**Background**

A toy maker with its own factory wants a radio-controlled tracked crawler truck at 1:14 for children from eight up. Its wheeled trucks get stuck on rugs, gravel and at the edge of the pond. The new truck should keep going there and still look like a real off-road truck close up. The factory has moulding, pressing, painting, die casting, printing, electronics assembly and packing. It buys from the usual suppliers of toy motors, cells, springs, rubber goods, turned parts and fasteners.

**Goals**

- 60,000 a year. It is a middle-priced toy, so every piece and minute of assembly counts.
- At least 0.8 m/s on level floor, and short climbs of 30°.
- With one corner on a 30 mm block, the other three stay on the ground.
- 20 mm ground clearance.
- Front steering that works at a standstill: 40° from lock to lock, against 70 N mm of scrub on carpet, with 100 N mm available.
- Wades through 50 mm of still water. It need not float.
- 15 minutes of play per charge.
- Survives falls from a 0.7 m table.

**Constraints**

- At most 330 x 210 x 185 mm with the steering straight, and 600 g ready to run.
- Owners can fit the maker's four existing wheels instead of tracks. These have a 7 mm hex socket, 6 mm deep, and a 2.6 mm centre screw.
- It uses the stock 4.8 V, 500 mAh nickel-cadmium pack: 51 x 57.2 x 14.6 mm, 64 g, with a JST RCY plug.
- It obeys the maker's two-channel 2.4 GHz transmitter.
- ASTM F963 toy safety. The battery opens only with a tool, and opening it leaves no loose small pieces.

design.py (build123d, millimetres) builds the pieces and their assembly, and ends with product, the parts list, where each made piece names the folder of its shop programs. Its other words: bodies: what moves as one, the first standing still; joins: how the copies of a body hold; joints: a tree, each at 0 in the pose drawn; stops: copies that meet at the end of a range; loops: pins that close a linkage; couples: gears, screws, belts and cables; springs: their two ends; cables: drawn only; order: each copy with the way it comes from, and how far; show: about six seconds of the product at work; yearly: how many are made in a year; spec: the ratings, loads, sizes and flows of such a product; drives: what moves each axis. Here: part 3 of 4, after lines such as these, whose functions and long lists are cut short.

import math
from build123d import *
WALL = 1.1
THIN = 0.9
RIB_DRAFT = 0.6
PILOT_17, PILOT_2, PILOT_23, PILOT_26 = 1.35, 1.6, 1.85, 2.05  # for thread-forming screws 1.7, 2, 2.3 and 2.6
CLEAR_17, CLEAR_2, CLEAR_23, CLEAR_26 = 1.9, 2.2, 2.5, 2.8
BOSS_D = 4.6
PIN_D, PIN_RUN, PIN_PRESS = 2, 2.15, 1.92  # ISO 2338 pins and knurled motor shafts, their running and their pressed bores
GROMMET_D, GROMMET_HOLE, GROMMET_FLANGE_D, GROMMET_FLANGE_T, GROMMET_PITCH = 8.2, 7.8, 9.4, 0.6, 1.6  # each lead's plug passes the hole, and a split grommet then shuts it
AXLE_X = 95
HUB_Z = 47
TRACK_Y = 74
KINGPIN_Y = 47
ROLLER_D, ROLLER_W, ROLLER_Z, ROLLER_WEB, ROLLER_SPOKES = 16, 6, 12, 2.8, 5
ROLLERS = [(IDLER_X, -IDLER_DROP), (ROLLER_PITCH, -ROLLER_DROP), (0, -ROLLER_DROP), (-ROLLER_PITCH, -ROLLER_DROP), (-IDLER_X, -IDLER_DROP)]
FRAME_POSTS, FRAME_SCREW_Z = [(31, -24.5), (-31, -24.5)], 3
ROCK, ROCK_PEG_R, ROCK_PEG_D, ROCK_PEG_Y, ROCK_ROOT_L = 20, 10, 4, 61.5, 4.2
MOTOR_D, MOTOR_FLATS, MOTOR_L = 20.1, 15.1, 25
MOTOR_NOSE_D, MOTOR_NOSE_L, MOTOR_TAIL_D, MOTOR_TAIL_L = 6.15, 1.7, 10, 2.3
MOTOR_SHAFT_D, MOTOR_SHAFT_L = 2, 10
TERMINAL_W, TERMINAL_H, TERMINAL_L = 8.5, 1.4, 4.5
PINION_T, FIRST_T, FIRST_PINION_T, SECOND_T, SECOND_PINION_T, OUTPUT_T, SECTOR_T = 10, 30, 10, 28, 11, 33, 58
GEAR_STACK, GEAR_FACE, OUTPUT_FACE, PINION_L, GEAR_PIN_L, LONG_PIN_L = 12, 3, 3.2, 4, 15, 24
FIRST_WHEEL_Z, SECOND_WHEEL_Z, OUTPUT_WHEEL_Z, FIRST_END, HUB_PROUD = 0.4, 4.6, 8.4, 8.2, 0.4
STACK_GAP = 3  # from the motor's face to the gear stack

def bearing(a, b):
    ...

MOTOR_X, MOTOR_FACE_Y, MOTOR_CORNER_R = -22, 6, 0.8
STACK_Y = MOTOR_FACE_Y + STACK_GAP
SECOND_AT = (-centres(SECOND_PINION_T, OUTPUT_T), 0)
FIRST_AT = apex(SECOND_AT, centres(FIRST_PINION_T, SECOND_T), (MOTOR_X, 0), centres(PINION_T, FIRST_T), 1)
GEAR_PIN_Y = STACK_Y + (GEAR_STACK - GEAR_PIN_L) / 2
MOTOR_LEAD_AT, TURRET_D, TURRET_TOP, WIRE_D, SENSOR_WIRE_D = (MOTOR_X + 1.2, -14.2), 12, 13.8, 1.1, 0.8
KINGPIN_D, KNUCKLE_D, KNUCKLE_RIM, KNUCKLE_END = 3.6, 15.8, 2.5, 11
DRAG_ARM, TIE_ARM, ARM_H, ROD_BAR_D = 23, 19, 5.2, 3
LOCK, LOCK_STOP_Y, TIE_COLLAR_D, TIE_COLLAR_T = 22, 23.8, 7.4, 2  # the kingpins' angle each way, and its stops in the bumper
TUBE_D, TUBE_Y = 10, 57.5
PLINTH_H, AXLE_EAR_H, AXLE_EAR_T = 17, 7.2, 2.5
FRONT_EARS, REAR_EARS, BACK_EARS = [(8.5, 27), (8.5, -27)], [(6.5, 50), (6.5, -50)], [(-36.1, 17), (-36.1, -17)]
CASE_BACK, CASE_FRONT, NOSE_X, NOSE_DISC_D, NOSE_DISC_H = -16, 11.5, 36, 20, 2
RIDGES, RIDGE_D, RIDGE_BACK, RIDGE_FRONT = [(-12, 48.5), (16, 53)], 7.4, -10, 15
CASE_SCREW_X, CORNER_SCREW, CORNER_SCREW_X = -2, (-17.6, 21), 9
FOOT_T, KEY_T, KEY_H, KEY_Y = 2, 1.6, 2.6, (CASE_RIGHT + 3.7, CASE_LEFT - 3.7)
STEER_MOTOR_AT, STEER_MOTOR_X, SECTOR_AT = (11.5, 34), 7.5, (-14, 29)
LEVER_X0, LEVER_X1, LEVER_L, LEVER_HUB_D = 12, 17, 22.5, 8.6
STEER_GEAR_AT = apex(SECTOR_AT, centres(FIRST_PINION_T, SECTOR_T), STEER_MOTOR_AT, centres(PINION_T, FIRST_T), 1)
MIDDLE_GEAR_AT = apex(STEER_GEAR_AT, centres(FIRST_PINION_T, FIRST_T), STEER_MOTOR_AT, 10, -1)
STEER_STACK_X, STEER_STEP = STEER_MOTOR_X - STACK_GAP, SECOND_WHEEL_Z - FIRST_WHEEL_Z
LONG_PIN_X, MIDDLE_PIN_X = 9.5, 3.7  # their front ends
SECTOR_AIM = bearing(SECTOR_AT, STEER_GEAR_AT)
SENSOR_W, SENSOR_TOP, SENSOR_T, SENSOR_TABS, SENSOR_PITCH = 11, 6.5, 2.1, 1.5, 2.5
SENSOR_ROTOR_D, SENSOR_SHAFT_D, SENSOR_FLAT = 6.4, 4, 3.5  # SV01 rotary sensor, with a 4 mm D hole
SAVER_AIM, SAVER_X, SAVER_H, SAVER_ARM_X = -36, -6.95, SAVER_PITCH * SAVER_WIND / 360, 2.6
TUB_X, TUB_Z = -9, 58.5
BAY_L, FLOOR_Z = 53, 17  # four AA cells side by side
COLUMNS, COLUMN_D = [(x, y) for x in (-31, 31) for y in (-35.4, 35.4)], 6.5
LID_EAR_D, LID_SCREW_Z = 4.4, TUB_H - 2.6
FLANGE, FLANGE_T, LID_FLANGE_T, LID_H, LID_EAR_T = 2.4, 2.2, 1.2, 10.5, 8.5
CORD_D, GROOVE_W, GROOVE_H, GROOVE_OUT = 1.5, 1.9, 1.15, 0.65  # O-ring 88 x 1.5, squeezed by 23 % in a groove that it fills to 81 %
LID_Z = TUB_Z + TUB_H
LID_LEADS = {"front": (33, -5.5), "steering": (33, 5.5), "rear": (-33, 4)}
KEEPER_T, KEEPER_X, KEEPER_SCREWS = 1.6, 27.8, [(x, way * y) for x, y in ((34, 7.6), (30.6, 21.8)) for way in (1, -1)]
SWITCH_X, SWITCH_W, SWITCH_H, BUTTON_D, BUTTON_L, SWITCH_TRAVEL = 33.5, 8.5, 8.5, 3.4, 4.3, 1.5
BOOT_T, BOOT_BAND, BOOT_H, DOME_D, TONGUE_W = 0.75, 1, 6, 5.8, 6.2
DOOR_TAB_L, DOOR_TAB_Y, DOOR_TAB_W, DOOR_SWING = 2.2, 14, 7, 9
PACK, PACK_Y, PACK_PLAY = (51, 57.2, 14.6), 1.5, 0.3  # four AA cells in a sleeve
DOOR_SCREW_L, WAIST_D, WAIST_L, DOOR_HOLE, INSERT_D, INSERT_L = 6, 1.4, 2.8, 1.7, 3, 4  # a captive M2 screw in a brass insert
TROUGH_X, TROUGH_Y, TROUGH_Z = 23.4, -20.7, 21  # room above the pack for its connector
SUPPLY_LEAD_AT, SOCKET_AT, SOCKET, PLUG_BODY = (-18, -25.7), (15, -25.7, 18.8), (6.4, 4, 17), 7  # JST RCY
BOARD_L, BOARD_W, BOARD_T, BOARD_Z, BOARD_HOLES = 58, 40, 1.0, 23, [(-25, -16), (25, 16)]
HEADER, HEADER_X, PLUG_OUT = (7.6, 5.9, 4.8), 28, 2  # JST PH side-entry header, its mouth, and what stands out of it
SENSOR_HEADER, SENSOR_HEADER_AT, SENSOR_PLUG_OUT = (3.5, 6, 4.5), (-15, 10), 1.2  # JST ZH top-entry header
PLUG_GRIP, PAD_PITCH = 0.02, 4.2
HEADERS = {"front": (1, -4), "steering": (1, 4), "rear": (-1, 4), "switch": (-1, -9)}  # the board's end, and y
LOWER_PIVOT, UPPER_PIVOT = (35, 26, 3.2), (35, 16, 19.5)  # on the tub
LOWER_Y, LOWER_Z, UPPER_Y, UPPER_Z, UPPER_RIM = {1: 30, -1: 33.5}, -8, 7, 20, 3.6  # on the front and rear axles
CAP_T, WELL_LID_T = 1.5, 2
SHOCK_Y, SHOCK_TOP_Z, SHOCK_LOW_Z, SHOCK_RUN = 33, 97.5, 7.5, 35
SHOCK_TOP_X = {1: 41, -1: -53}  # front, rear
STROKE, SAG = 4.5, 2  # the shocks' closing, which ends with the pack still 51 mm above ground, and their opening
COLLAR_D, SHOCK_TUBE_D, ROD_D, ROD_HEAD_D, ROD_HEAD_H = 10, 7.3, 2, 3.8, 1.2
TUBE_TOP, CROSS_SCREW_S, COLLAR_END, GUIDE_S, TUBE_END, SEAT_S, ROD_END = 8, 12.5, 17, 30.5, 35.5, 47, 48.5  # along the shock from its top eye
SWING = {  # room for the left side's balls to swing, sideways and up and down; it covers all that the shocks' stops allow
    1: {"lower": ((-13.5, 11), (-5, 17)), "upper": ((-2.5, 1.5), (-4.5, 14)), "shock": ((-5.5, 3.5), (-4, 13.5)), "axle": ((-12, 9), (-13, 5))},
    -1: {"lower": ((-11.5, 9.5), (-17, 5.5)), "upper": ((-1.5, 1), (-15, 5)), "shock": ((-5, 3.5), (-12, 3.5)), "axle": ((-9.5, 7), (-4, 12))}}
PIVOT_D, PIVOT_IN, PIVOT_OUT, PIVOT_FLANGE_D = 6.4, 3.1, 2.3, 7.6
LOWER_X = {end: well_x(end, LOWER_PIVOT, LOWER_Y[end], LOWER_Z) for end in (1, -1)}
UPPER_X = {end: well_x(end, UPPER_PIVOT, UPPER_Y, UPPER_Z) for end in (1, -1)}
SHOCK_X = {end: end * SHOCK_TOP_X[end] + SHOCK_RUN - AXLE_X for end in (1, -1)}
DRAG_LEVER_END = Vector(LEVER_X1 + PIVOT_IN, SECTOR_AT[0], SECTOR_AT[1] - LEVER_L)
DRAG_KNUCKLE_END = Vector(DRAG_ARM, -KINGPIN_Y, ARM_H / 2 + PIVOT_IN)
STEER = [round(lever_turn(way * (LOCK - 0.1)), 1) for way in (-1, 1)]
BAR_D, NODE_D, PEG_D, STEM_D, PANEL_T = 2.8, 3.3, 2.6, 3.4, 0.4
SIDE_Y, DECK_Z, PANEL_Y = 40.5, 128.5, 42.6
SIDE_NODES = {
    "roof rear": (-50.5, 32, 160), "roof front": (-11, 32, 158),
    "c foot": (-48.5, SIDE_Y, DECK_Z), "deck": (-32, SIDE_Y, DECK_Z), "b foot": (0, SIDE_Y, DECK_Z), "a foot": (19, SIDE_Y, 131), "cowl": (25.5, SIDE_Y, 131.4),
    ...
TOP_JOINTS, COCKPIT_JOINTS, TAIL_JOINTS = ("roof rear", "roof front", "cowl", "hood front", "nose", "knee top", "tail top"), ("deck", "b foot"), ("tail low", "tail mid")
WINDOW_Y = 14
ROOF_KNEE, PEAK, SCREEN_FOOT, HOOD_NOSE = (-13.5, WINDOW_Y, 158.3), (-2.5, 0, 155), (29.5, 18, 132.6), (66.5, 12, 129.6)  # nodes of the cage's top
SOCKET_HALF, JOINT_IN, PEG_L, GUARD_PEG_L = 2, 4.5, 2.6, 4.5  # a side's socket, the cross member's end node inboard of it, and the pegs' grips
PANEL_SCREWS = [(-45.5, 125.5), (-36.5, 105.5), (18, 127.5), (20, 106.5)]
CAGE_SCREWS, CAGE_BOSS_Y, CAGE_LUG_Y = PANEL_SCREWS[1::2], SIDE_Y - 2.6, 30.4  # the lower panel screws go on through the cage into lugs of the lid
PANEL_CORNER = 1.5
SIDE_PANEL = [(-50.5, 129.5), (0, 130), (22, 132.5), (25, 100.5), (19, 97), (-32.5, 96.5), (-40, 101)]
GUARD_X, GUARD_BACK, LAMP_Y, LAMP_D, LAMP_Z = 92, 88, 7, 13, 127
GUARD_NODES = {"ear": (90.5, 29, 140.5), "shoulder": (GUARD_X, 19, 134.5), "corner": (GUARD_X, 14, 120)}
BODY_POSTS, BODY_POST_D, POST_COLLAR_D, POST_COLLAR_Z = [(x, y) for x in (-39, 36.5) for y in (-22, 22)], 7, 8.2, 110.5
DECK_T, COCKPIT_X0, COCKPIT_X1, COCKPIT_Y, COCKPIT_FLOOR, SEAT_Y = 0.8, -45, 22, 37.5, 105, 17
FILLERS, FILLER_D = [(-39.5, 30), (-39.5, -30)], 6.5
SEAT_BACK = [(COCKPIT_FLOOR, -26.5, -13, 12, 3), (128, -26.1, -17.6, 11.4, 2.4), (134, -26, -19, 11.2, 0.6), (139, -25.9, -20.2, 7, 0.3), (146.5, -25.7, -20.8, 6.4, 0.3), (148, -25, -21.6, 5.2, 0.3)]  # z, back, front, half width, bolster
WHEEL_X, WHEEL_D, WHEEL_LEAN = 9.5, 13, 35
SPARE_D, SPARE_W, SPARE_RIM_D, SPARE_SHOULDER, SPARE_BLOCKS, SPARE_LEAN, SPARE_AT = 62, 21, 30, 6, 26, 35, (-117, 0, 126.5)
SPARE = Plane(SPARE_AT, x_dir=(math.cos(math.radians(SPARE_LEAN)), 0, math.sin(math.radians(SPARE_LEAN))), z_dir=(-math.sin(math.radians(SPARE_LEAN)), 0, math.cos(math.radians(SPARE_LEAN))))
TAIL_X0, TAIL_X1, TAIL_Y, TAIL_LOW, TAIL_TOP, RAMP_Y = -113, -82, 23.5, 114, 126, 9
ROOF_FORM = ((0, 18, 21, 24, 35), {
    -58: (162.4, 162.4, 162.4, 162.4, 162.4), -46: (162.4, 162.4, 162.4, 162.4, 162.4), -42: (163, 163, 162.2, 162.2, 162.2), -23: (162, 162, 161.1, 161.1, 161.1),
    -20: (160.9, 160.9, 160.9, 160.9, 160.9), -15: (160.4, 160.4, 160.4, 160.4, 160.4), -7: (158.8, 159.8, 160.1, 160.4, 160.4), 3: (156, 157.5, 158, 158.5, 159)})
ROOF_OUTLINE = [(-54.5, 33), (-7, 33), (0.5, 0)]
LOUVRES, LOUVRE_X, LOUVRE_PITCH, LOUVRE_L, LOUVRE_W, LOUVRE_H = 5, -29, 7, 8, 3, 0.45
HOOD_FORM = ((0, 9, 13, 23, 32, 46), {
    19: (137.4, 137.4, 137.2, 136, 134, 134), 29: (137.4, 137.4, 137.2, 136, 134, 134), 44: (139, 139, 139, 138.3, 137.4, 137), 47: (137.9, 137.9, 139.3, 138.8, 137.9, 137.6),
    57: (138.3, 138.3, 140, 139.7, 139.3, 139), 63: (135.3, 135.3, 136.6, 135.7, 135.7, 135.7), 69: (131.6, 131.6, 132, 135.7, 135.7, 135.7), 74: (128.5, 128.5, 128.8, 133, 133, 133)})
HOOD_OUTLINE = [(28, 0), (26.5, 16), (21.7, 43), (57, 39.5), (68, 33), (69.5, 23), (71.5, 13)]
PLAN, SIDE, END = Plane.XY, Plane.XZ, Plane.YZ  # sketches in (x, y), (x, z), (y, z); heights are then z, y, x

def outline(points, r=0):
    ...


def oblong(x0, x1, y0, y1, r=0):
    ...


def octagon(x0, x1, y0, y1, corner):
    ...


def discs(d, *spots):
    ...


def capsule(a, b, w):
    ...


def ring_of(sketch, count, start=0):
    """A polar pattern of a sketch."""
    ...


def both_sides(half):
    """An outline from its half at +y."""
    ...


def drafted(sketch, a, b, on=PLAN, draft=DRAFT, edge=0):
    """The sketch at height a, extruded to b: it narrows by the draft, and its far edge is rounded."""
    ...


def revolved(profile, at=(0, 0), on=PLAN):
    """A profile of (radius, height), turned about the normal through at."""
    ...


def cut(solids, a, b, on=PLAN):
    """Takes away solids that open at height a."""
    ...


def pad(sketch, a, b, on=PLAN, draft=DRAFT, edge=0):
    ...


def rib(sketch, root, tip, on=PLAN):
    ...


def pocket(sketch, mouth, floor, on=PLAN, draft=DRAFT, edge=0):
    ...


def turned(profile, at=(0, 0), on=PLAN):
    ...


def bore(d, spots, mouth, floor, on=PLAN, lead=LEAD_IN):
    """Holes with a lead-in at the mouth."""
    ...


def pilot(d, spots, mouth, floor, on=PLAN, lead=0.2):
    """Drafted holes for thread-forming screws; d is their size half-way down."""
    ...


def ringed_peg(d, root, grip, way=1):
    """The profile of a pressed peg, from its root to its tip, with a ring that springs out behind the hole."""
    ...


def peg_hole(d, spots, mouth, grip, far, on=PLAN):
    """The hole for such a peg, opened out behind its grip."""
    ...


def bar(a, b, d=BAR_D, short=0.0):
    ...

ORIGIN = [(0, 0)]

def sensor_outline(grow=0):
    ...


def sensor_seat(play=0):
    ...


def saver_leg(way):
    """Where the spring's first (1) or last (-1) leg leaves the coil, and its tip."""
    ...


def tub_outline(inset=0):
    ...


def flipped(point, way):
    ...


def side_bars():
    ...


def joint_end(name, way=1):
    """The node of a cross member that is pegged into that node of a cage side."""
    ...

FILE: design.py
def top_bars():
    """The cage's top: roof frame, screen bars, hood frame, rear window bars and rack."""
    half = []
    peak, screen_foot, hood_nose, lamp = PEAK, SCREEN_FOOT, HOOD_NOSE, (SIDE_NODES["nose"][0], LAMP_Y, LAMP_Z)
    window_top, window_foot, rack = [(SIDE_NODES[name][0], WINDOW_Y, SIDE_NODES[name][2]) for name in ("roof rear", "knee top", "tail top")]
    for run in ([joint_end("roof rear"), window_top, window_foot, rack, joint_end("tail top")], [joint_end("knee top"), window_foot], [window_top, ROOF_KNEE, peak],
                [joint_end("roof front"), peak, screen_foot, hood_nose, lamp, joint_end("nose")], [joint_end("cowl"), screen_foot], [joint_end("hood front"), hood_nose]):
        half += zip(run, run[1:])
    across = [(node, flipped(node, -1)) for node in (window_top, window_foot, rack, screen_foot, hood_nose, lamp)]
    return [(flipped(a, way), flipped(b, way)) for a, b in half for way in (1, -1)] + across


def guard_bars():
    ear, shoulder, corner = GUARD_NODES.values()
    return [(flipped(a, way), flipped(b, way)) for a, b in ((corner, ear), (ear, shoulder), (shoulder, corner)) for way in (1, -1)] + [(node, flipped(node, -1)) for node in (shoulder, corner)]


def lattice(bars):
    """Round bars that meet in ball nodes."""
    add([Pos(*node) * Rot(17, 29, 0) * Solid.make_sphere(NODE_D / 2) for node in sorted({node for ends in bars for node in ends})])
    for k, (a, b) in enumerate(bars):
        add(bar(a, b, BAR_D - 0.02 * (k % 3), 0.5))


def cage_pegs(names, start, stem_d=STEM_D):
    """Shoulders and pegs along y that press into both cage sides."""
    for name in names:
        x, y, z = SIDE_NODES[name]
        face = y - SOCKET_HALF
        for way in (1, -1):
            turned([(r, way * h) for r, h in [(0, y - start), (stem_d / 2, y - start), (stem_d / 2, face), *ringed_peg(PEG_D, face, PEG_L)]], (x, z), SIDE)


def make_cage_side_left():
    with BuildPart() as side:
        lattice(side_bars())
        for name in TOP_JOINTS + COCKPIT_JOINTS + TAIL_JOINTS:
            x, y, z = SIDE_NODES[name]
            turned([(0, y - SOCKET_HALF), (2.15, y - SOCKET_HALF), (2.25, y), (2.17, y + 1.7), (1.95, y + SOCKET_HALF), (0, y + SOCKET_HALF)], (x, z), SIDE)
        for spot in PANEL_SCREWS:
            turned([(0, CAGE_BOSS_Y), (2.15, CAGE_BOSS_Y), (2.25, SIDE_Y), (2.15, PANEL_Y), (0, PANEL_Y)], spot, SIDE)
        for name in TOP_JOINTS + COCKPIT_JOINTS + TAIL_JOINTS:
            x, y, z = SIDE_NODES[name]
            peg_hole(PEG_D, [(x, z)], y - SOCKET_HALF, PEG_L, y + 2 * SOCKET_HALF, SIDE)
        x, y, z = SIDE_NODES["hood front"]
        bore(STEM_D + 0.2, [(x, z)], y - JOINT_IN, y - SOCKET_HALF, SIDE, 0)  # where the hood's bar passes the peg's stem
        for spot in PANEL_SCREWS:
            bore(CLEAR_2 if spot in CAGE_SCREWS else PILOT_2, [spot], PANEL_Y, CAGE_BOSS_Y, SIDE, 0.2)
    return side.part


def make_cage_side_right():
    with BuildPart() as side:
        add(mirror(make_cage_side_left(), Plane.XZ, mode=Mode.PRIVATE))
    return side.part


def form_height(form, x, y):
    """A pressed panel's underside at (x, y)."""
    def between(stations, values, at):
        k = max(i for i in range(len(stations) - 1) if stations[i] <= at)
        return values[k] + (values[k + 1] - values[k]) * (at - stations[k]) / (stations[k + 1] - stations[k])
    across, rows = form
    return between(list(rows), [between(across, row, abs(y)) for row in rows.values()], x)


def panel_seats(form, names):
    """Where a panel's four screws bear on the cage."""
    return [(x, y, form_height(form, x, y)) for name in names for x, y, _ in (joint_end(name, 1), joint_end(name, -1))]


ROOF_SEATS, HOOD_SEATS = panel_seats(ROOF_FORM, ("roof rear", "roof front")), panel_seats(HOOD_FORM, ("cowl", "hood front"))


def make_cage_top():
    with BuildPart() as top:
        lattice(top_bars())
        cage_pegs(TOP_JOINTS, JOINT_IN - 0.4)
        for x, y, z in ROOF_SEATS + HOOD_SEATS:
            turned([(0, z - 5), (2.05, z - 5), (2.15, z - 2.4), (2.05, z), (0, z)], (x, y))
        x = SIDE_NODES["nose"][0]
        for y in (LAMP_Y, -LAMP_Y):  # pegs for the guard
            turned([(0, x + 0.5), (1.5, x + 0.5), (1.8, GUARD_BACK), *ringed_peg(PEG_D, GUARD_BACK, GUARD_PEG_L)], (y, LAMP_Z), END)
        for x, y, z in ROOF_SEATS + HOOD_SEATS:
            bore(PILOT_2, [(x, y)], z, z - 5, lead=0.2)
    return top.part


def make_nose_guard():
    face, lamps = GUARD_X + 3, [(LAMP_Y, LAMP_Z), (-LAMP_Y, LAMP_Z)]
    with BuildPart() as guard:
        lattice(guard_bars())
        pad(discs(LAMP_D, *lamps), GUARD_X, face, END, 3, 0.8)
        pad(discs(LAMP_D, *lamps), GUARD_X, GUARD_BACK + 1, END, 3)
        pocket(discs(LAMP_D - 2.8, *lamps), GUARD_BACK + 1, face - 1.8, END)
        rib(discs(BOSS_D, *lamps), face - 1.5, GUARD_BACK, END)
        peg_hole(PEG_D, lamps, GUARD_BACK, GUARD_PEG_L, face, END)
        for y, z in lamps:  # stone guards
            cells = [(y + 2.2 * (i - 1.5), z + 2.2 * (k - 1.5)) for i in range(4) for k in range(4) if (i in (1, 2)) != (k in (1, 2))]
            pocket(Sketch([oblong(u - 0.7, u + 0.7, v - 0.7, v + 0.7).face() for u, v in cells]), face, face - 0.6, END, 0)
    return guard.part


def seat_back(y, inset=0):
    """A bucket seat's back and headrest, lofted through its rows; with an inset, its hollow."""
    wires = []
    for z, x0, x1, half, bolster in SEAT_BACK:
        plan = [(x0 + inset, half - inset), (x1 - inset, half - inset)] if inset else [(x0, half), (x1 + bolster, half), (x1 + bolster, half - 1.8), (x1, half - 3.6)]
        wires.append(Pos(0, y, z - inset) * outline(both_sides(plan), 0.6).wire())
    return Solid.make_loft(wires, ruled=True)


def make_cockpit():
    """Deck, footwell, two seats and the steering wheel in one moulding."""
    top, under, t = DECK_Z + DECK_T / 2, DECK_Z - DECK_T / 2, DECK_T
    footwell = lambda i: outline(both_sides([(-31 + i, COCKPIT_Y - 3.5 - i), (12 - 0.4 * i, COCKPIT_Y - 3.5 - i), (COCKPIT_X1 - 1.5 - i, 24 - 0.4 * i)]), 3 - i)
    tank = lambda i: oblong(COCKPIT_X0 + 2.5 + i, -32.5 - i, -11 + i, 11 - i, 2.4 - i)
    cushion = lambda i, y: oblong(-20, -1 - i, y - 11.6 + i, y + 11.6 - i, 3.2 - i)
    wheel = Plane((WHEEL_X, SEAT_Y, top + 5.5), z_dir=(-math.sin(math.radians(WHEEL_LEAN)), 0, math.cos(math.radians(WHEEL_LEAN))))
    column = lambda plan, low, under_face: drafted(Pos(WHEEL_X, SEAT_Y) * plan, low, top + 12, draft=0.8)[0].split(wheel.offset(-under_face), Keep.BOTTOM)
    with BuildPart() as cockpit:
        pad(outline(both_sides([(COCKPIT_X0, COCKPIT_Y), (COCKPIT_X1, COCKPIT_Y), (COCKPIT_X1, 30), (41, 26)]), 1), under, top, draft=0)
        pad(footwell(0), under, COCKPIT_FLOOR - t, edge=2)
        pocket(footwell(t), top, COCKPIT_FLOOR, edge=1.1)
        add(bar((COCKPIT_X0 + 0.3, 1.5 - COCKPIT_Y, DECK_Z), (COCKPIT_X0 + 0.3, COCKPIT_Y - 1.5, DECK_Z)))  # the cross bar behind the seats
        pad(discs(FILLER_D, *FILLERS), top, top + 0.9, draft=10)
        pocket(discs(FILLER_D - 2.4, *FILLERS), top + 0.9, top, draft=10)
        pad(tank(0), top, top + 5, draft=8, edge=1)
        pocket(tank(t), under, top + 5 - t, draft=7)
        for y in (SEAT_Y, -SEAT_Y):
            add(seat_back(y))
            pad(cushion(0, y), COCKPIT_FLOOR, COCKPIT_FLOOR + 9, draft=2, edge=2)
            cut([seat_back(y, t)], 0, 1)
            pocket(cushion(t, y), COCKPIT_FLOOR - t, COCKPIT_FLOOR + 9 - t, draft=2, edge=1.1)
        add(column(discs(WHEEL_D + 0.6), COCKPIT_FLOOR, 0))  # the steering wheel stands on a drafted sleeve
        cut([column(octagon(-5.5, 5.5, -5.5, 5.5, 3.2), COCKPIT_FLOOR - t, 2 * t)], 0, 1)
        windows = drafted(Pos(WHEEL_X, SEAT_Y) * ring_of(discs(4, (2.9, 0)), 3), top + 12, top - 2, draft=RIB_DRAFT)
        cut([window.split(wheel.offset(-t), Keep.TOP) for window in windows], 1, 0)
        cage_pegs(COCKPIT_JOINTS, JOINT_IN + 1)
        bore(CLEAR_2, BODY_POSTS, top, under, lead=0)
    return cockpit.part


def make_tail_box():
    """The ribbed box between the cage's tail bars, with the ramp that carries the spare."""
    middle = SIDE_NODES["tail low"][2]
    plan = lambda i: oblong(TAIL_X0 + i, TAIL_X1 - i, -TAIL_Y + i, TAIL_Y - i, 5 - i)
    ramp = lambda i: oblong(SPARE_AT[0] - 5.5 + i, -102 - i, -RAMP_Y + i, RAMP_Y - i, 3 - i)
    with BuildPart() as box:
        for end in (TAIL_TOP, TAIL_LOW):
            pad(plan(0), middle, end, edge=1.5 if end > middle else 0)
            rib(Sketch([oblong(x - 0.7, x + 0.7, -TAIL_Y - 0.9, TAIL_Y + 0.9).face() for x in (-107, -104, -101)]), middle, end - math.copysign(1, end - middle))
        pad(ramp(0), middle, TAIL_LOW)
        add(drafted(ramp(0), middle, middle + 22)[0].split(SPARE, Keep.BOTTOM))
        cage_pegs(TAIL_JOINTS, 7.5, 4.2)
        pocket(plan(THIN + 0.1), TAIL_LOW, TAIL_TOP - THIN, draft=RIB_DRAFT, edge=0.5)
        cut([drafted(ramp(THIN + 0.1), TAIL_LOW, middle + 22, draft=RIB_DRAFT)[0].split(SPARE.offset(-WALL), Keep.BOTTOM)], 0, 1)
        x, lean = SPARE_AT[0], math.radians(SPARE_LEAN)
        reach = CLEAR_26 / 2 * math.cos(lean) - CLEAR_26 / 2
        pocket(capsule((x - reach - 0.3, 0), (x + WALL * math.sin(lean) + reach + 0.3, 0), CLEAR_26), SPARE_AT[2] + 3, SPARE_AT[2] - 4, draft=0)
    return box.part


def make_spare_tyre():
    """A shell, open toward the rack, with a cup whose floor the rim clamps."""
    r, rim = SPARE_D / 2 - 0.8, SPARE_RIM_D / 2
    with BuildPart() as tyre:
        pad(discs(SPARE_D), 0, SPARE_W, draft=RIB_DRAFT, edge=SPARE_SHOULDER)
        add(drafted(ring_of(outline(both_sides([(r - 8, 0.9), (r + 2, 1.2)])), SPARE_BLOCKS, 180 / SPARE_BLOCKS), SPARE_W, -1, draft=RIB_DRAFT), mode=Mode.SUBTRACT)  # grooves
        add(drafted(discs(SPARE_D - 14), SPARE_W, SPARE_W - 0.8, draft=20), mode=Mode.SUBTRACT)
        pad(discs(2 * r), 0, SPARE_W - 0.8, draft=RIB_DRAFT, edge=SPARE_SHOULDER - 0.8)
        pocket(discs(2 * r - 1.5), 0, SPARE_W - 1.55, draft=RIB_DRAFT, edge=SPARE_SHOULDER - 1.5)
        pad(discs(SPARE_RIM_D + 1.7), SPARE_W - 1.2, 0, draft=RIB_DRAFT)
        pocket(discs(2 * rim), SPARE_W, WALL, draft=RIB_DRAFT)
        bore(8.2, ORIGIN, WALL, 0, lead=0)
    return tyre.part


def make_spare_rim():
    """Clamps the tyre's floor to the ramp.."""
    top, floor = SPARE_W - 1.5, WALL - 0.1
    with BuildPart() as rim:
        pad(discs(SPARE_RIM_D - 0.15), top, floor, draft=RIB_DRAFT)
        pocket(discs(SPARE_RIM_D - 1.9), top, floor + THIN, draft=RIB_DRAFT)
        rib(ring_of(oblong(2, SPARE_RIM_D / 2 - 0.8, -0.7, 0.7), 5), floor + 0.5, top - 12)
        pad(discs(5.6), floor + 0.5, top - 9, draft=RIB_DRAFT, edge=1)
        pad(discs(8), floor, 0, draft=0)
        pilot(PILOT_26, ORIGIN, 0, 8.5)
    return rim.part


def form_block(form, low, high):
    """A solid between two copies of a panel's form; a number over 100 is a flat face at that height."""
    across, rows = form
    line = lambda x, row, lift: [(x, y, lift if lift > 100 else z + lift) for y, z in [*[(-y, z) for y, z in zip(across[:0:-1], row[:0:-1])], *zip(across, row)]]
    return Solid.make_loft([Wire.make_polygon(line(x, row, low) + line(x, row, high)[::-1]) for x, row in rows.items()], ruled=True)


def louvres(lift):
    """The five beads pressed up from the roof: their undersides, or with the sheet's thickness as lift, their tops."""
    slope = (form_height(ROOF_FORM, LOUVRE_X + 1, 0) - form_height(ROOF_FORM, LOUVRE_X - 1, 0)) / 2
    roof = Plane((LOUVRE_X, 0, form_height(ROOF_FORM, LOUVRE_X, 0) + lift), x_dir=(1, 0, slope), z_dir=(-slope, 0, 1))
    half, wide = (LOUVRE_L - LOUVRE_W) / 2, LOUVRE_W + 0.5 * lift
    return [roof.location * bead for k in range(LOUVRES) for y in [LOUVRE_PITCH * (k - LOUVRES // 2)] for bead in drafted(capsule((-half, y), (half, y), wide), -0.1, LOUVRE_H, draft=60)]


def pressed_panel(form, half_outline, seats):
    add(form_block(form, 0, PANEL_T))
    add(drafted(outline(both_sides(half_outline), PANEL_CORNER), 120, 170, draft=0), mode=Mode.INTERSECT)
    bore(CLEAR_2, [seat[:2] for seat in seats], 170, 120, lead=0)


def make_roof_panel():
    with BuildPart() as panel:
        pressed_panel(ROOF_FORM, ROOF_OUTLINE, ROOF_SEATS)
        add(louvres(PANEL_T))
        add(louvres(0), mode=Mode.SUBTRACT)
    return panel.part


def make_hood_panel():
    with BuildPart() as panel:
        pressed_panel(HOOD_FORM, HOOD_OUTLINE, HOOD_SEATS)
    return panel.part


def make_side_panel():
    """Flat, so it serves both sides; its origin lies on the deck line."""
    with BuildPart() as panel:
        pad(outline([(x, z - DECK_Z) for x, z in SIDE_PANEL], PANEL_CORNER), 0, PANEL_T, draft=0)
        bore(CLEAR_2, [(x, z - DECK_Z) for x, z in PANEL_SCREWS], PANEL_T, 0, lead=0)
    return panel.part


# ======== Bought parts
def screw(d, length, flange_d=0, point=0.8):
    """A thread-forming pan-head screw with a cross recess, or one with a washer head."""
    head, high = 0.95 * d, 0.83 * d
    with BuildPart() as part:
        turned([(0, -length), ((1 - point) * d / 2, -length), (d / 2, point * d - length), (d / 2, 0), (head, 0), (head, 0.48 * d), (0.65 * d, high), (0, high)])
        if flange_d:
            turned([(0, 0), (flange_d / 2, 0), (flange_d / 2, 0.5), (head - 0.1, 1), (0, 1)])
        for turn in (0, 90):
            add(drafted(Rot(0, 0, turn) * oblong(-0.5 * d, 0.5 * d, -0.12 * d, 0.12 * d), high, 0.35 * d, draft=0), mode=Mode.SUBTRACT)
    return part.part


def make_door_screw():
    with BuildPart() as part:
        add(screw(2, DOOR_SCREW_L, point=0.15))
        add(revolved([(WAIST_D / 2, 0), (1.2, 0), (1.2, -WAIST_L), (WAIST_D / 2, -WAIST_L)]), mode=Mode.SUBTRACT)
    return part.part


def make_insert():
    with BuildPart() as insert:
        pad(discs(INSERT_D), 0, -INSERT_L, draft=0)
        bore(2, ORIGIN, 0, -INSERT_L, lead=0)
    return insert.part


def make_gasket():
    """An O-ring as it lies in the tub's groove, drawn free."""
    with BuildPart() as gasket:
        path = tub_outline(-GROOVE_OUT).wire()
        with BuildSketch(Plane(path @ 0, z_dir=path % 0)):
            Circle(CORD_D / 2)
        sweep(path=path)
    return gasket.part


def grommet(rows):
    """Origin in the middle of the wall. Each row (x, wires, their diameter) is slit to the edge. Its waist is drawn free, and the hole squeezes the slits shut."""
    half = [(GROMMET_D / 2, WALL / 2), (GROMMET_FLANGE_D / 2, WALL / 2), (GROMMET_D / 2, WALL / 2 + GROMMET_FLANGE_T), (0, WALL / 2 + GROMMET_FLANGE_T)]
    with BuildPart() as part:
        turned([*[(r, -z) for r, z in half[::-1]], *half])
        for x, count, d in rows:
            spots = [(x, GROMMET_PITCH * (k - (count - 1) / 2)) for k in range(count)]
            bore(d, spots, WALL + 1, -WALL - 1, lead=0)
            pocket(oblong(x - 0.05, x + 0.05, spots[0][1], GROMMET_FLANGE_D), WALL + 1, -WALL - 1, draft=0)
    return part.part


def make_grommet():
    return grommet([(0, 2, WIRE_D)])


def make_servo_grommet():
    return grommet([(-GROMMET_PITCH / 2, 2, WIRE_D), (GROMMET_PITCH / 2, 3, SENSOR_WIRE_D)])


def make_sensor():
    """Origin on its back, on the shaft; its three terminals point along +y."""
    with BuildPart() as sensor:
        pad(sensor_outline(), 0, SENSOR_T, draft=0)
        pad(Sketch([oblong(k * SENSOR_PITCH - 0.5, k * SENSOR_PITCH + 0.5, SENSOR_TOP, SENSOR_TOP + SENSOR_TABS).face() for k in (-1, 0, 1)]), 0.8, 1.2, draft=0)
        bore(SENSOR_ROTOR_D + 0.1, ORIGIN, SENSOR_T, 0, lead=0)
    return sensor.part


def make_sensor_rotor():
    with BuildPart() as rotor:
        pad(discs(SENSOR_ROTOR_D), 0.1, SENSOR_T, draft=0)
        pocket(sensor_seat(0.03), SENSOR_T, 0, draft=0)
    return rotor.part


def make_pin(length):
    with BuildPart() as pin:
        Cylinder(PIN_D / 2, length, align=(Align.CENTER, Align.CENTER, Align.MIN))
        chamfer(pin.edges().filter_by(GeomType.CIRCLE), 0.2)
    return pin.part

def make_motor():
    """The can of a 130 motor: its face at z = 0, its terminals toward -y."""
    with BuildPart() as motor:
        with BuildSketch():
            Circle(MOTOR_D / 2)
            Rectangle(MOTOR_D, MOTOR_FLATS, mode=Mode.INTERSECT)
        extrude(amount=-MOTOR_L)
        pad(discs(MOTOR_NOSE_D), 0, MOTOR_NOSE_L, draft=0)
        pad(discs(MOTOR_TAIL_D), -MOTOR_L, -MOTOR_L - MOTOR_TAIL_L, draft=0)
        pad(oblong(-TERMINAL_W / 2, TERMINAL_W / 2, -MOTOR_FLATS / 2 - TERMINAL_H, -MOTOR_FLATS / 2), -MOTOR_L, TERMINAL_L - MOTOR_L, draft=0)
        bore(MOTOR_SHAFT_D + 0.04, ORIGIN, MOTOR_NOSE_L, -MOTOR_L - 1, lead=0)
    return motor.part


def make_motor_shaft():
    with BuildPart() as rotor:
        pad(discs(MOTOR_SHAFT_D), -MOTOR_L - 0.95, MOTOR_SHAFT_L, draft=0)
    return rotor.part


def make_battery():
    length, width, height = PACK
    with BuildPart() as pack:
        pad(capsule((-(width - height) / 2, 0), ((width - height) / 2, 0), height), -length / 2, length / 2, END, 0, 1)
    return pack.part


def keyed_section(grip=0):
    x, y = 2.6 + grip, 1.4 + grip
    return outline([(-x, -y), (x, -y), (x, y - 0.8), (x - 0.8, y), (-x, y)])


def make_battery_socket():
    """JST RCY, on the board's lead; origin on its back, its keyed mouth toward -z."""
    l, w, h = SOCKET
    with BuildPart() as socket:
        pad(oblong(-l / 2, l / 2, -w / 2, w / 2), 0, -h, draft=0)
        pocket(keyed_section(), -h, PLUG_BODY - h, draft=0)
    return socket.part


def make_battery_plug():
    l, w, h = SOCKET
    with BuildPart() as plug:
        pad(keyed_section(PLUG_GRIP), -h, PLUG_BODY - h, draft=0)
        pad(oblong(-l / 2, l / 2, -w / 2, w / 2), -h, -h - PLUG_BODY, draft=0)
    return plug.part


def make_lead_header():
    """JST S2B-PH-K; its origin is under its mouth, which faces +x."""
    l, w, h = HEADER
    with BuildPart() as header:
        pad(oblong(-l, 0, -w / 2, w / 2), 0, h, draft=0)
        pocket(plug_section(), 0, -4.8, END, 0)
    return header.part


def plug_section(grip=0):
    y, low, high = 2.4 + grip, 0.6 - grip, 3.8 + grip
    return outline([(-y, low), (y, low), (y, high), (0.6, high), (0.6, 4.4), (-0.6, 4.4), (-0.6, high), (-y, high)])


def make_lead_plug():
    """JST PHR-2."""
    with BuildPart() as plug:
        pad(plug_section(PLUG_GRIP), 0, -4.8, END, 0)
        pad(oblong(-2.9, 2.9, 0.3, 4.8), 0, PLUG_OUT, END, 0)
    return plug.part


def sensor_plug_section(grip=0):
    x, y = 1.1 + grip, 2.5 + grip
    return outline([(-x, -y), (x, -y), (x, y - 0.6), (x - 0.6, y), (-x, y)])


def make_sensor_header():
    """JST B3B-ZR; its pins stand in a row along y."""
    l, w, h = SENSOR_HEADER
    with BuildPart() as header:
        pad(oblong(-l / 2, l / 2, -w / 2, w / 2), 0, h, draft=0)
        pocket(sensor_plug_section(), h, 1.2, draft=0)
    return header.part


def make_sensor_plug():
    """JST ZHR-3."""
    l, w, h = SENSOR_HEADER
    with BuildPart() as plug:
        pad(sensor_plug_section(PLUG_GRIP), h, 1.2, draft=0)
        pad(oblong(-l / 2, l / 2, -w / 2, w / 2), h, h + SENSOR_PLUG_OUT, draft=0)
    return plug.part


def make_switch():
    with BuildPart() as switch:
        pad(oblong(-SWITCH_W / 2, SWITCH_W / 2, -SWITCH_W / 2, SWITCH_W / 2), 0, SWITCH_H, draft=0)
        pad(oblong(-1.5, 1.5, -0.8, 0.8), SWITCH_H, SWITCH_H + 2.5, draft=0)
        pocket(oblong(-1.55, 1.55, -1.55, 1.55), 0, 3 + SWITCH_TRAVEL, draft=0)
    return switch.part


def make_switch_button():
    with BuildPart() as button:
        pad(oblong(-1.5, 1.5, -1.5, 1.5), -SWITCH_TRAVEL, 3, draft=0)
        pad(discs(BUTTON_D), -SWITCH_TRAVEL, -BUTTON_L, draft=0, edge=0.6)
    return button.part


# ======== Where each copy stands, what it moves with, and when it is fitted
PLACES, BODIES = {}, {"frame": []}
JOINS, JOINTS, LOOPS, COUPLES, STOPS, SPRINGS, DRIVES = [], [], [], [], [], [], []
ENDS, SIDES = {1: "front", -1: "rear"}, {1: "left", -1: "right"}
CORNERS = [(end, side) for end in ENDS for side in SIDES]
AXLES = {1: Pos(AXLE_X, 0, HUB_Z), -1: Pos(-AXLE_X, 0, HUB_Z) * Rot(0, 0, 180)}
TUB, LID = Pos(TUB_X, 0, TUB_Z), Pos(TUB_X, 0, LID_Z)
SENSOR_HEADER_PLACE = TUB * Pos(*SENSOR_HEADER_AT, BOARD_Z + BOARD_T)
X, Y, Z = Vector(1, 0, 0), Vector(0, 1, 0), Vector(0, 0, 1)
SMALL, SCREW, HUB_SCREW, BALL_SCREW, LONG_SCREW = "Screw 2x5", "Screw 2x8", "Screw 2.6x8", "Washer screw", "Screw 1.7x10"
CAGE_SCREW, CASE_SCREW = "Screw 2x12", "Screw 2x16"


def copy_of(piece, body, place=Location()):
    PLACES.setdefault(piece, []).append(place)
    BODIES.setdefault(body, []).append(name := f"{piece}-{len(PLACES[piece])}")
    return name


def spot(place, *point):
    return (place * Pos(*point)).position


def facing(at, way):
    return Plane(at, z_dir=way).location


def step(copies, way=None, travel=30):
    copies = [copies] if isinstance(copies, str) else list(copies)
    return {"put": copies} if way is None else {"put": copies, "from": list(way), "travel": travel}


def group(name, steps, way=None, travel=60):
    return [{"group": name, "steps": steps}, step(f"@{name}", way, travel)]


def screws(piece, body, spots, way, travel=15):
    return step([copy_of(piece, body, facing(at, way)) for at in spots], way, travel)


def joint(name, kind, on, moves, at, axis, **more):
    JOINTS.append({"name": name, "type": kind, "on": on, "moves": moves, "at": list(at), "axis": list(axis), **more})


def mesh(a, a_teeth, a_turn, b, b_teeth):
    """The turn at which gear b meshes with gear a."""
    line = bearing(a, b)
    return line + 180 + 180 / b_teeth + (line - a_turn) * a_teeth / b_teeth


def pivot(body, face, way):
    """A pivot ball on that face, and its screw."""
    return copy_of("Pivot ball", body, facing(face + way * PIVOT_IN, way)), copy_of(BALL_SCREW, body, facing(face + way * (PIVOT_IN + PIVOT_OUT), way))


def motor_and_gear(name, body, place, gear_at, gear_turn, axis, pinion_z):
    """A motor with its pinion, and the first gear; place is the motor's face."""
    turn = Rot(0, 0, mesh(gear_at, FIRST_T, gear_turn, (0, 0), PINION_T))
    can, rotor = copy_of("Motor", body, place), copy_of("Motor shaft", f"{name} rotor", place)
    pinion = copy_of("Pinion", f"{name} rotor", place * Pos(0, 0, STACK_GAP + pinion_z) * turn)
    JOINS.append([pinion, rotor, "press"])
    joint(f"{name} rotor", "hinge", body, f"{name} rotor", place.position, axis)
    gear = compound_gear(f"{name} first gear", body, place * Pos(*gear_at, STACK_GAP) * Rot(0, 0, gear_turn), axis)
    COUPLES.append({"follows": f"{name} rotor", "drive": f"{name} first gear", "ratio": -FIRST_T / PINION_T, "between": [pinion, gear]})
    return can, rotor, pinion, gear


def compound_gear(name, body, place, axis):
    joint(name, "hinge", body, name, spot(place, 0, 0, FIRST_END / 2), axis)
    return copy_of("First gear", name, place)


def outward(end, side, y):
    """On the axle's line: y up, z outward."""
    return Plane((end * AXLE_X, side * y, HUB_Z), x_dir=(-side, 0, 0), z_dir=(0, side, 0)).location


def steering_box():
    place, body = AXLES[1], "front axle"
    shared, middle, sector_at = [(STEER_MOTOR_AT[1] - z, STEER_MOTOR_AT[0] - y) for y, z in (STEER_GEAR_AT, MIDDLE_GEAR_AT, SECTOR_AT)]
    third_turn = bearing(shared, sector_at) + 180 / FIRST_PINION_T
    second_turn = mesh(shared, FIRST_T, third_turn, middle, FIRST_PINION_T)
    motor = place * Plane((STEER_MOTOR_X, *STEER_MOTOR_AT), x_dir=-Z, z_dir=-X).location
    can, rotor, pinion, first = motor_and_gear("steering", body, motor, shared, mesh(middle, FIRST_T, second_turn, shared, FIRST_PINION_T), X, -0.5)
    second = compound_gear("steering second gear", body, motor * Pos(*middle, STACK_GAP + STEER_STEP) * Rot(0, 0, second_turn), X)
    third = compound_gear("steering third gear", body, motor * Pos(*shared, STACK_GAP + 2 * STEER_STEP) * Rot(0, 0, third_turn), X)
    pins = [copy_of(piece, body, motor * Pos(*at, STEER_MOTOR_X - x)) for piece, at, x in (("Long gear pin", shared, LONG_PIN_X), ("Gear pin", middle, MIDDLE_PIN_X))]
    hub = place * END.location * Pos(*SECTOR_AT)
    aimed, coil, back = hub * Rot(0, 0, SECTOR_AIM), hub * Rot(0, 0, SAVER_AIM) * Pos(0, 0, SAVER_X), Pos(0, 0, CASE_BACK + WALL)
    case, cover, plate = [copy_of(piece, body, place) for piece in ("Steering case", "Steering cover", "Gear plate")]
    sector, spring = copy_of("Sector", "sector", aimed), copy_of("Saver spring", "sector", coil)
    sensor = [copy_of("Steering sensor", body, hub * back), copy_of("Sensor rotor", "sector", aimed * back)]
    rod, lever = copy_of("Lever shaft", "lever", hub), copy_of("Steering lever", "lever", hub)
    joint("steering", "hinge", body, "sector", spot(hub, 0, 0, CASE_BACK + WALL / 2), X, range=STEER, after={"saver": 0})
    joint("saver", "hinge", "sector", "lever", hub.position, X, range=STEER, after={"steering": 0})
    COUPLES.extend([{"follows": "steering third gear", "drive": "steering", "ratio": -SECTOR_T / FIRST_PINION_T, "between": [third, sector]},
                    {"follows": "steering second gear", "drive": "steering third gear", "ratio": -FIRST_T / FIRST_PINION_T, "between": [second, third]},
                    {"follows": "steering first gear", "drive": "steering second gear", "ratio": -FIRST_T / FIRST_PINION_T, "between": [first, second]}])
    SPRINGS.append({"copy": spring, "from": ["sector", list(spot(coil, *saver_leg(1)[1]))], "to": ["lever", list(spot(coil, *saver_leg(-1)[1]))], "window": True})
    # The controller drives it until the sensor reads the angle asked, straight ahead too, so it never stalls; the trim is on the transmitter.
    DRIVES.append({"joint": "steering", "by": [can, rotor], "rated": 0.1, "peak": 0.16, "speed": 250})
    saver = group("saver", [step(rod), step(spring, -X), step(sector, -X)], -X)
    return [step(case), *group("steering motor", [step([can, rotor]), step(pinion, -X)], -X), step(plate, -X), step(pins, -X), step(first, -X), step(second, -X), step(third, -X),
            *saver, step(sensor, -X), step(cover, -X, 40), screws(SCREW, body, [spot(place, CASE_SCREW_X, *at) for at in RIDGES], -X),
            screws(CASE_SCREW, body, [spot(place, CORNER_SCREW_X, *CORNER_SCREW)], X, 20), step(lever, X), screws(SCREW, "lever", [spot(hub, 0, 0, LEVER_X1)], X)]


def steering_links():
    place = AXLES[1]
    lever_end, knuckle_end = spot(place, *DRAG_LEVER_END), spot(place, *DRAG_KNUCKLE_END)
    tie_ends = {side: spot(place, TIE_ARM, side * KINGPIN_Y, -(ARM_H / 2 + PIVOT_IN)) for side in SIDES}
    along = (knuckle_end - lever_end).normalized()
    drag = copy_of("Drag link", "drag link", Plane(lever_end, x_dir=along, z_dir=Z - along * along.Z).location)
    tie = copy_of("Tie bar", "tie bar", Plane((tie_ends[1] + tie_ends[-1]) / 2, x_dir=Y, z_dir=Z).location)
    tie_pivots = [pivot(f"{SIDES[side]} knuckle", at + Z * PIVOT_IN, -Z) for side, at in tie_ends.items()]
    lever_ball, lever_screw = pivot("lever", lever_end - X * PIVOT_IN, X)
    knuckle_ball, knuckle_screw = pivot("right knuckle", knuckle_end - Z * PIVOT_IN, Z)
    joint("drag link", "ball", "lever", "drag link", lever_end, along)
    joint("tie bar", "ball", "right knuckle", "tie bar", tie_ends[-1], Y)
    LOOPS.append({"between": ["drag link", "right knuckle"], "type": "ball", "at": list(knuckle_end), "axis": list(Z)})
    LOOPS.append({"between": ["tie bar", "left knuckle"], "type": "ball", "at": list(tie_ends[1]), "axis": list(Z)})
    STOPS.extend({"joint": name, "at": at, "between": [tie, "Front axle bottom-1"]} for name in ("steering", "saver") for at in STEER)
    tie_rod = group("tie rod", [step(tie), step([ball for ball, _ in tie_pivots], Z, 15)], Z)
    drag_rod = group("drag rod", [step(drag), step(lever_ball, -X, 15), step(knuckle_ball, -Z, 15)], Z + X, 20)
    return tie_rod, [step([screw for _, screw in tie_pivots], -Z, 15), *drag_rod, step(lever_screw, X, 15), step(knuckle_screw, Z, 15)]


def swing(end, side, ball):
    tilt, lean = SWING[end][ball]
    return {"tilt": sorted(side * angle for angle in tilt), "lean": list(lean)}


def links(end, level, pivot_at, wells):
    """Two links from the tub to an axle. The left lower one carries the axle in the tree; the others close loops."""
    made = []
    for side in SIDES:
        name, axle = f"{ENDS[end]} {level} {SIDES[side]} link", f"{ENDS[end]} axle"
        a, b = spot(TUB, end * pivot_at[0], side * pivot_at[1], pivot_at[2]), spot(AXLES[end], wells[0], end * side * wells[1], wells[2])
        along = (b - a).normalized()
        made.append(copy_of("Link", name, Plane(a, x_dir=along, z_dir=along.cross(Z)).location))
        joint(name, "ball", "frame", name, a, along, range=swing(end, side, level))
        if (level, side) == ("lower", 1):
            joint(axle, "ball", name, axle, b, along, range=swing(end, side, "axle"))
        else:
            LOOPS.append({"between": [name, axle], "type": "ball", "at": list(b), "axis": list(along)})
    return step(made, Z)


def axle(end):
    name, place, ahead = ENDS[end], AXLES[end], Y * end
    body, drive = f"{name} axle", f"{name} drive"
    lower = links(end, "lower", LOWER_PIVOT, (LOWER_X[end], LOWER_Y[end], LOWER_Z))
    upper = links(end, "upper", UPPER_PIVOT, (UPPER_X[end], UPPER_Y, UPPER_Z))
    along = place * Plane((0, 0, 0), x_dir=X, z_dir=Y).location
    second_at, first_at = [(x, -z) for x, z in (SECOND_AT, FIRST_AT)]
    second_turn = mesh((0, 0), OUTPUT_T, 0, second_at, SECOND_PINION_T)
    first_turn = mesh(second_at, SECOND_T, second_turn, first_at, FIRST_PINION_T)
    joint(drive, "hinge", body, f"{name} shaft", place.position, Y)
    joint(f"{name} second gear", "hinge", body, f"{name} second gear", spot(along, *second_at, STACK_Y + SECOND_WHEEL_Z + GEAR_FACE), Y)
    can, rotor, pinion, first = motor_and_gear(name, body, along * Pos(MOTOR_X, 0, MOTOR_FACE_Y), (first_at[0] - MOTOR_X, first_at[1]), first_turn, Y, -0.2)
    second = copy_of("Second gear", f"{name} second gear", along * Pos(*second_at, STACK_Y) * Rot(0, 0, second_turn))
    first_pin, second_pin = [copy_of("Gear pin", body, along * Pos(*at, GEAR_PIN_Y)) for at in (first_at, second_at)]
    rod, output = copy_of(f"{name.title()} shaft", f"{name} shaft", along), copy_of("Output gear", f"{name} shaft", along * Pos(0, 0, STACK_Y))
    COUPLES.append({"follows": f"{name} second gear", "drive": drive, "ratio": -OUTPUT_T / SECOND_PINION_T, "between": [second, output]})
    COUPLES.append({"follows": f"{name} first gear", "drive": f"{name} second gear", "ratio": -SECOND_T / FIRST_PINION_T, "between": [first, second]})
    DRIVES.append({"joint": drive, "by": [can, rotor], "rated": 0.02, "peak": 0.08, "speed": 3100})
    JOINS.append([output, rod, "press"])
    shaft_steps = [step(rod), step(output, ahead, 80)]
    for side in SIDES:
        hub = copy_of("Drive cup" if end > 0 else "Hub adapter", f"{name} shaft", outward(end, side, KINGPIN_Y if end > 0 else TUBE_Y))
        JOINS.append([hub, rod, "press"])
        shaft_steps.append(step(hub, Y * side))
        if end > 0:
            knuckle, stub, centre = f"{SIDES[side]} knuckle", f"{SIDES[side]} stub", outward(end, side, KINGPIN_Y)
            joint(f"{SIDES[side]} kingpin", "hinge", body, knuckle, centre.position, Z, range=[-LOCK, LOCK])
            joint(stub, "hinge", knuckle, stub, spot(centre, 0, 0, KNUCKLE_END - 2), Y)
            # a ball-and-peg joint, whose speed ripples by 8 % at full lock; an even ratio
            COUPLES.append({"follows": stub, "drive": drive, "ratio": 1, "between": [stub_copy := copy_of("Stub axle", stub, centre), hub]})
            shaft_steps += [step(stub_copy, Y * side), step(copy_of("Knuckle", knuckle, Plane(centre.position, x_dir=X, z_dir=Y * side).location), Y * side, 40)]
    meshed = [{"group": f"{name} second stage", "steps": [step(second_pin), step(second, ahead)]}, {"put": [f"@{name} second stage"], "path": [list(ahead * -5), list(Z * 25)]}]
    train = [*group(f"{name} first stage", [step(first_pin), step(first, ahead)], Z), *group(f"{name} motor", [step([can, rotor]), step(pinion, ahead)], Z),
             *group(f"{name} last stage", [*shaft_steps, *meshed], Z)]  # shaft and second gear go down in mesh, one in each gripper
    ears = BACK_EARS + (FRONT_EARS if end > 0 else REAR_EARS)
    # the motor's plug goes up through the top half, and the split grommet is then closed round its wires
    top = [step(copy_of(f"{name.title()} axle top", body, place), Z, 40), step(copy_of("Grommet", body, place * Pos(*MOTOR_LEAD_AT, TURRET_TOP - WALL / 2)), Z, 10)]
    tie, linkage = steering_links() if end > 0 else ([], [])
    steps = [step(copy_of(f"{name.title()} axle bottom", body, place)), *tie, *train, lower,
             *top, screws(SCREW, body, [spot(place, *at, -AXLE_EAR_T) for at in ears], -Z), upper,
             step(copy_of("Link cap", body, place * Pos(UPPER_X[end], 0, UPPER_Z + UPPER_RIM)), Z), screws(SCREW, body, [spot(place, UPPER_X[end], 0, UPPER_Z + UPPER_RIM + CAP_T)], Z)]
    if end > 0:
        steps += [*group("steering box", steering_box(), Z), screws(SCREW, body, [spot(place, *at, PLINTH_H + FOOT_T) for at in FRONT_EARS], Z), *linkage]
    keeper = TUB * Rot(0, 0, 90 - 90 * end)
    return [*group(body, steps, -Z), step(copy_of("Link keeper", "frame", keeper), -Z), screws(SCREW, "frame", [spot(keeper, *at, -KEEPER_T) for at in KEEPER_SCREWS], -Z)]


def shock(end, side):
    name, out = f"{ENDS[end]} {SIDES[side]} shock", Y * side
    top, low = Vector(SHOCK_TOP_X[end], side * SHOCK_Y, SHOCK_TOP_Z), spot(AXLES[end], SHOCK_X[end], end * side * SHOCK_Y, SHOCK_LOW_Z)
    down = (low - top).normalized()
    place = Plane(top, x_dir=out.cross(down), z_dir=down).location
    cap, tube = copy_of("Shock cap", f"{name} tube", place), copy_of("Shock tube", f"{name} tube", place)
    rod, foot = copy_of("Shock rod", f"{name} rod", place), copy_of("Shock foot", f"{name} rod", place)
    spring = copy_of("Shock spring", f"{name} tube", place * Pos(0, 0, COLLAR_END))
    pivots = [pivot(body, at - out * PIVOT_IN, out) for body, at in (("frame", top), (f"{ENDS[end]} axle", low))]
    JOINS.append([rod, foot, "press"])
    joint(f"{name} eye", "ball", "frame", f"{name} tube", top, down, range=swing(end, side, "shock"))
    joint(name, "slide", f"{name} tube", f"{name} rod", spot(place, 0, 0, GUIDE_S), -down, range=[-SAG, STROKE], lifted=True)
    LOOPS.append({"between": [f"{name} rod", f"{ENDS[end]} axle"], "type": "ball", "at": list(low), "axis": list(out)})
    STOPS.extend([{"joint": name, "at": -SAG, "between": [rod, tube]}, {"joint": name, "at": STROKE, "between": [foot, tube]}])
    SPRINGS.append({"copy": spring, "from": [f"{name} tube", list(spot(place, 0, 0, COLLAR_END))], "to": [f"{name} rod", list(spot(place, 0, 0, SEAT_S))]})
    # The foot is pressed on while a punch still reaches the rod's head through the open tube; the cap then shuts the spring in.
    steps = [step(tube), step(rod, -down, 45), step(foot, down), step(spring, -down, 45), step(cap, -down), screws(LONG_SCREW, f"{name} tube", [spot(place, 0, COLLAR_D / 2 + 0.1, CROSS_SCREW_S)], out),
             step([ball for ball, _ in pivots], -out, 15)]
    return [*group(name, steps, out), step([screw for _, screw in pivots], out, 15)]


def track(end, side):
    name, out, place = f"{ENDS[end]} {SIDES[side]} track", Y * side, outward(end, side, TRACK_Y)
    inner = place * Rot(0, 180, 0)
    carrier, hub, drive = (f"{SIDES[side]} knuckle", f"{SIDES[side]} stub", f"{SIDES[side]} stub") if end > 0 else ("rear axle", "rear shaft", "rear drive")
    outer_frame, inner_frame = copy_of("Outer frame", name, place), copy_of("Inner frame", name, inner)
    belt, sprocket = copy_of("Belt", name, place), copy_of("Sprocket", hub, place)
    joint(name, "hinge", carrier, name, place.position, Y, range=[-ROCK, ROCK], holds_by="load", lifted=True)
    rollers = {1: [], -1: []}
    for k, (x, y) in enumerate(ROLLERS, 1):
        body = f"{name} roller {k}"
        for way, piece, frame in ((1, "Outer roller", place), (-1, "Inner roller", inner)):
            rollers[way].append(copy_of(piece, body, frame * Pos(way * x, y, ROLLER_Z)))
        JOINS.append([rollers[1][-1], rollers[-1][-1], "press"])
        joint(body, "hinge", name, body, spot(place, x, y, 0), Y)
        COUPLES.append({"follows": body, "drive": drive, "between": [rollers[1][-1], sprocket], "belt": belt})
    steps = [step(outer_frame), step(sprocket, -out, 45), step(belt, -out, 45), step(inner_frame, -out, 45), screws(SCREW, name, [spot(inner, *at, FRAME_SCREW_Z) for at in FRAME_POSTS], -out),
             step(rollers[1], out, 45), step(rollers[-1], -out, 15)]
    return [*group(name, steps, out), step(copy_of(HUB_SCREW, hub, place * Pos(0, 0, WALL)), out)]


def chassis():
    """The tub with its switch and receiver. The receiver's battery socket goes down through the floor, and its split grommet follows."""
    tub, insert = copy_of("Tub", "frame", TUB), copy_of("Insert", "frame", TUB * facing((SWITCH_X, 0, 0), -Z))
    grommet, seat = copy_of("Grommet", "frame", TUB * Pos(*SUPPLY_LEAD_AT, TROUGH_Z + WALL / 2) * Rot(0, 0, 90)), TUB * Pos(-SWITCH_X, 0, BOOT_T)
    switch, button, boot = copy_of("Switch", "frame", seat), copy_of("Switch button", "button", seat), copy_of("Switch boot", "frame", TUB * Pos(-SWITCH_X, 0, 0))
    joint("power switch", "slide", "frame", "button", seat.position, Z, range=[0, SWITCH_TRAVEL], holds_by=[button, switch])
    board = copy_of("Board", "frame", TUB * Pos(0, 0, BOARD_Z))
    headers = [copy_of("Lead header", "frame", header_place(name)) for name in HEADERS] + [copy_of("Sensor header", "frame", SENSOR_HEADER_PLACE)]
    JOINS.extend([[insert, tub, "press"], *[[header, board, "solder"] for header in headers]])
    return [step(tub), step(insert, -Z, 10), *group("booted switch", [step([switch, button]), step(boot, -Z, 15)], -Z), *group("receiver", [step(board), step(headers, Z, 10)], Z),
            screws(SMALL, "frame", [spot(TUB, *at, BOARD_Z + BOARD_T) for at in BOARD_HOLES], Z), step(grommet, Z)]


def header_place(name):
    end, y = HEADERS[name]
    return TUB * Pos(end * HEADER_X, y, BOARD_Z + BOARD_T) * Rot(0, 0, 90 - 90 * end)


def closing():
    """The O-ring is laid first, since the leads pass inside it. The axles' plugs go through the lid's holes to the receiver; the lid is shut, and the split grommets are closed round the wires."""
    plugs = [{"put": [copy_of("Lead plug", "frame", header_place(name))], "path": [[6 * end, 0, 0], [0, 0, 20]]} for name, (end, _) in HEADERS.items()]
    sensor_plug = copy_of("Sensor plug", "frame", SENSOR_HEADER_PLACE)
    JOINS.extend([*[[f"Lead plug-{k}", f"Lead header-{k}", "press"] for k in range(1, len(HEADERS) + 1)], [sensor_plug, "Sensor header-1", "press"]])
    grommets = [copy_of("Servo grommet" if name == "steering" else "Grommet", "frame", LID * Pos(*at, LID_H - WALL / 2)) for name, at in LID_LEADS.items()]
    return [step(copy_of("Gasket", "frame", LID * Pos(0, 0, -GROOVE_H / 2)), Z, 15), *plugs, step(sensor_plug, Z, 20), step(copy_of("Lid", "frame", LID), Z),
            screws(LONG_SCREW, "frame", [spot(TUB, *at, LID_SCREW_Z) for at in COLUMNS], -Z, 45), step(grommets, Z, 10)]


def bodywork():
    top, cockpit, tail, guard, left, right = [copy_of(piece, "frame") for piece in ("Cage top", "Cockpit", "Tail box", "Nose guard", "Cage side left", "Cage side right")]
    JOINS.extend([[member, side, "press"] for member in (top, cockpit, tail) for side in (left, right)] + [[guard, top, "press"]])
    spare = [step(tail), step(copy_of("Spare tyre", "frame", SPARE.location), SPARE.z_dir), step(copy_of("Spare rim", "frame", SPARE.location), SPARE.z_dir),
             screws(HUB_SCREW, "frame", [SPARE.origin - SPARE.z_dir * WALL], -SPARE.z_dir)]
    cage = [step(left), step([top, cockpit], -Y, 90), *group("spare", spare, -Y, 90), step(right, -Y), step(guard, X)]
    steps = [*group("cage", cage, Z), screws(SCREW, "frame", [(*at, DECK_Z + DECK_T / 2) for at in BODY_POSTS], Z),
             step([copy_of("Roof panel", "frame"), copy_of("Hood panel", "frame")], Z), screws(SMALL, "frame", [(x, y, z + PANEL_T) for x, y, z in ROOF_SEATS + HOOD_SEATS], Z)]
    for side in SIDES:
        panel = copy_of("Side panel", "frame", Pos(0, side * (PANEL_Y + PANEL_T / 2) + PANEL_T / 2, DECK_Z) * SIDE.location)
        steps += [step(panel, Y * side), *[screws(CAGE_SCREW if (x, z) in CAGE_SCREWS else SMALL, "frame", [(x, side * (PANEL_Y + PANEL_T), z)], Y * side) for x, z in PANEL_SCREWS]]
    return steps


def battery():
    socket, plug = [copy_of(piece, "frame", TUB * Plane(SOCKET_AT, x_dir=Y, z_dir=X).location) for piece in ("Battery socket", "Battery plug")]
    JOINS.append([plug, socket, "press"])
    door = {"put": [copy_of("Battery door", "frame", TUB)], "turn": {"at": list(spot(TUB, -KEEPER_X + 0.4, 0, 0)), "axis": list(Y), "angle": DOOR_SWING},
            "path": [[3.2, 0, -0.5], [0, 0, -20]]}
    return [*group("connector", [step(socket), step(plug, -X, 10)], -Z), step(copy_of("Battery", "frame", TUB * Pos(0, PACK_Y, FLOOR_Z - PACK[2] / 2)), -Z), door,
            screws("Door screw", "frame", [spot(TUB, SWITCH_X, 0, -KEEPER_T)], -Z)]


ORDER = [*chassis(), *axle(1), *axle(-1), *closing(), *[s for corner in CORNERS for s in shock(*corner)], *bodywork(), *[s for corner in CORNERS for s in track(*corner)], *battery()]


def wires(runs, row, finishes=("red rubber", "black rubber"), d=WIRE_D):
    """Wires side by side: 24 AWG, or 30 AWG for the sensor. A run is (body, its frame, points); a point is (place, direction) and, where the wires part, their distance."""
    drawn, across = [{"d": d, "finish": finish, "through": []} for finish in finishes], row
    for body, place, points in runs:
        for at, way, *apart in points:
            along = (spot(place, *way) - place.position).normalized()
            across = row * math.copysign(1, row.dot(across)) if abs(row.dot(along)) < 0.01 else (across - along * across.dot(along)).normalized()
            for k, wire in enumerate(drawn):
                wire["through"].append([body, list(spot(place, *at) + across * (k - (len(drawn) - 1) / 2) * (apart[0] if apart else d + 0.05)), list(along)])
    return drawn


def beside(points, lift):
    """The same way, moved square to itself and to y."""
    return [(Vector(at) + Vector(way).cross(Y).normalized() * lift, way, *apart) for at, way, *apart in points]


def plug_back(name):
    end, y = HEADERS[name]
    return (end * (HEADER_X + PLUG_OUT), y, BOARD_Z + BOARD_T + HEADER[2] / 2), X * end, 2


def rising(name):
    """From a plug's back, round and up toward the lid."""
    (x, y, z), way, apart = plug_back(name)
    return [((x, y, z), way, apart), (Vector(x, y, z) + (way + Z) * 4, Z, GROMMET_PITCH)]


def through(x, y, top, way):
    """Up (1) or down (-1) through a grommet in a wall whose upper face lies at top."""
    return [((x, y, top - WALL / 2 + way * z), Z * way, GROMMET_PITCH) for z in (-1.3, 1.3)]
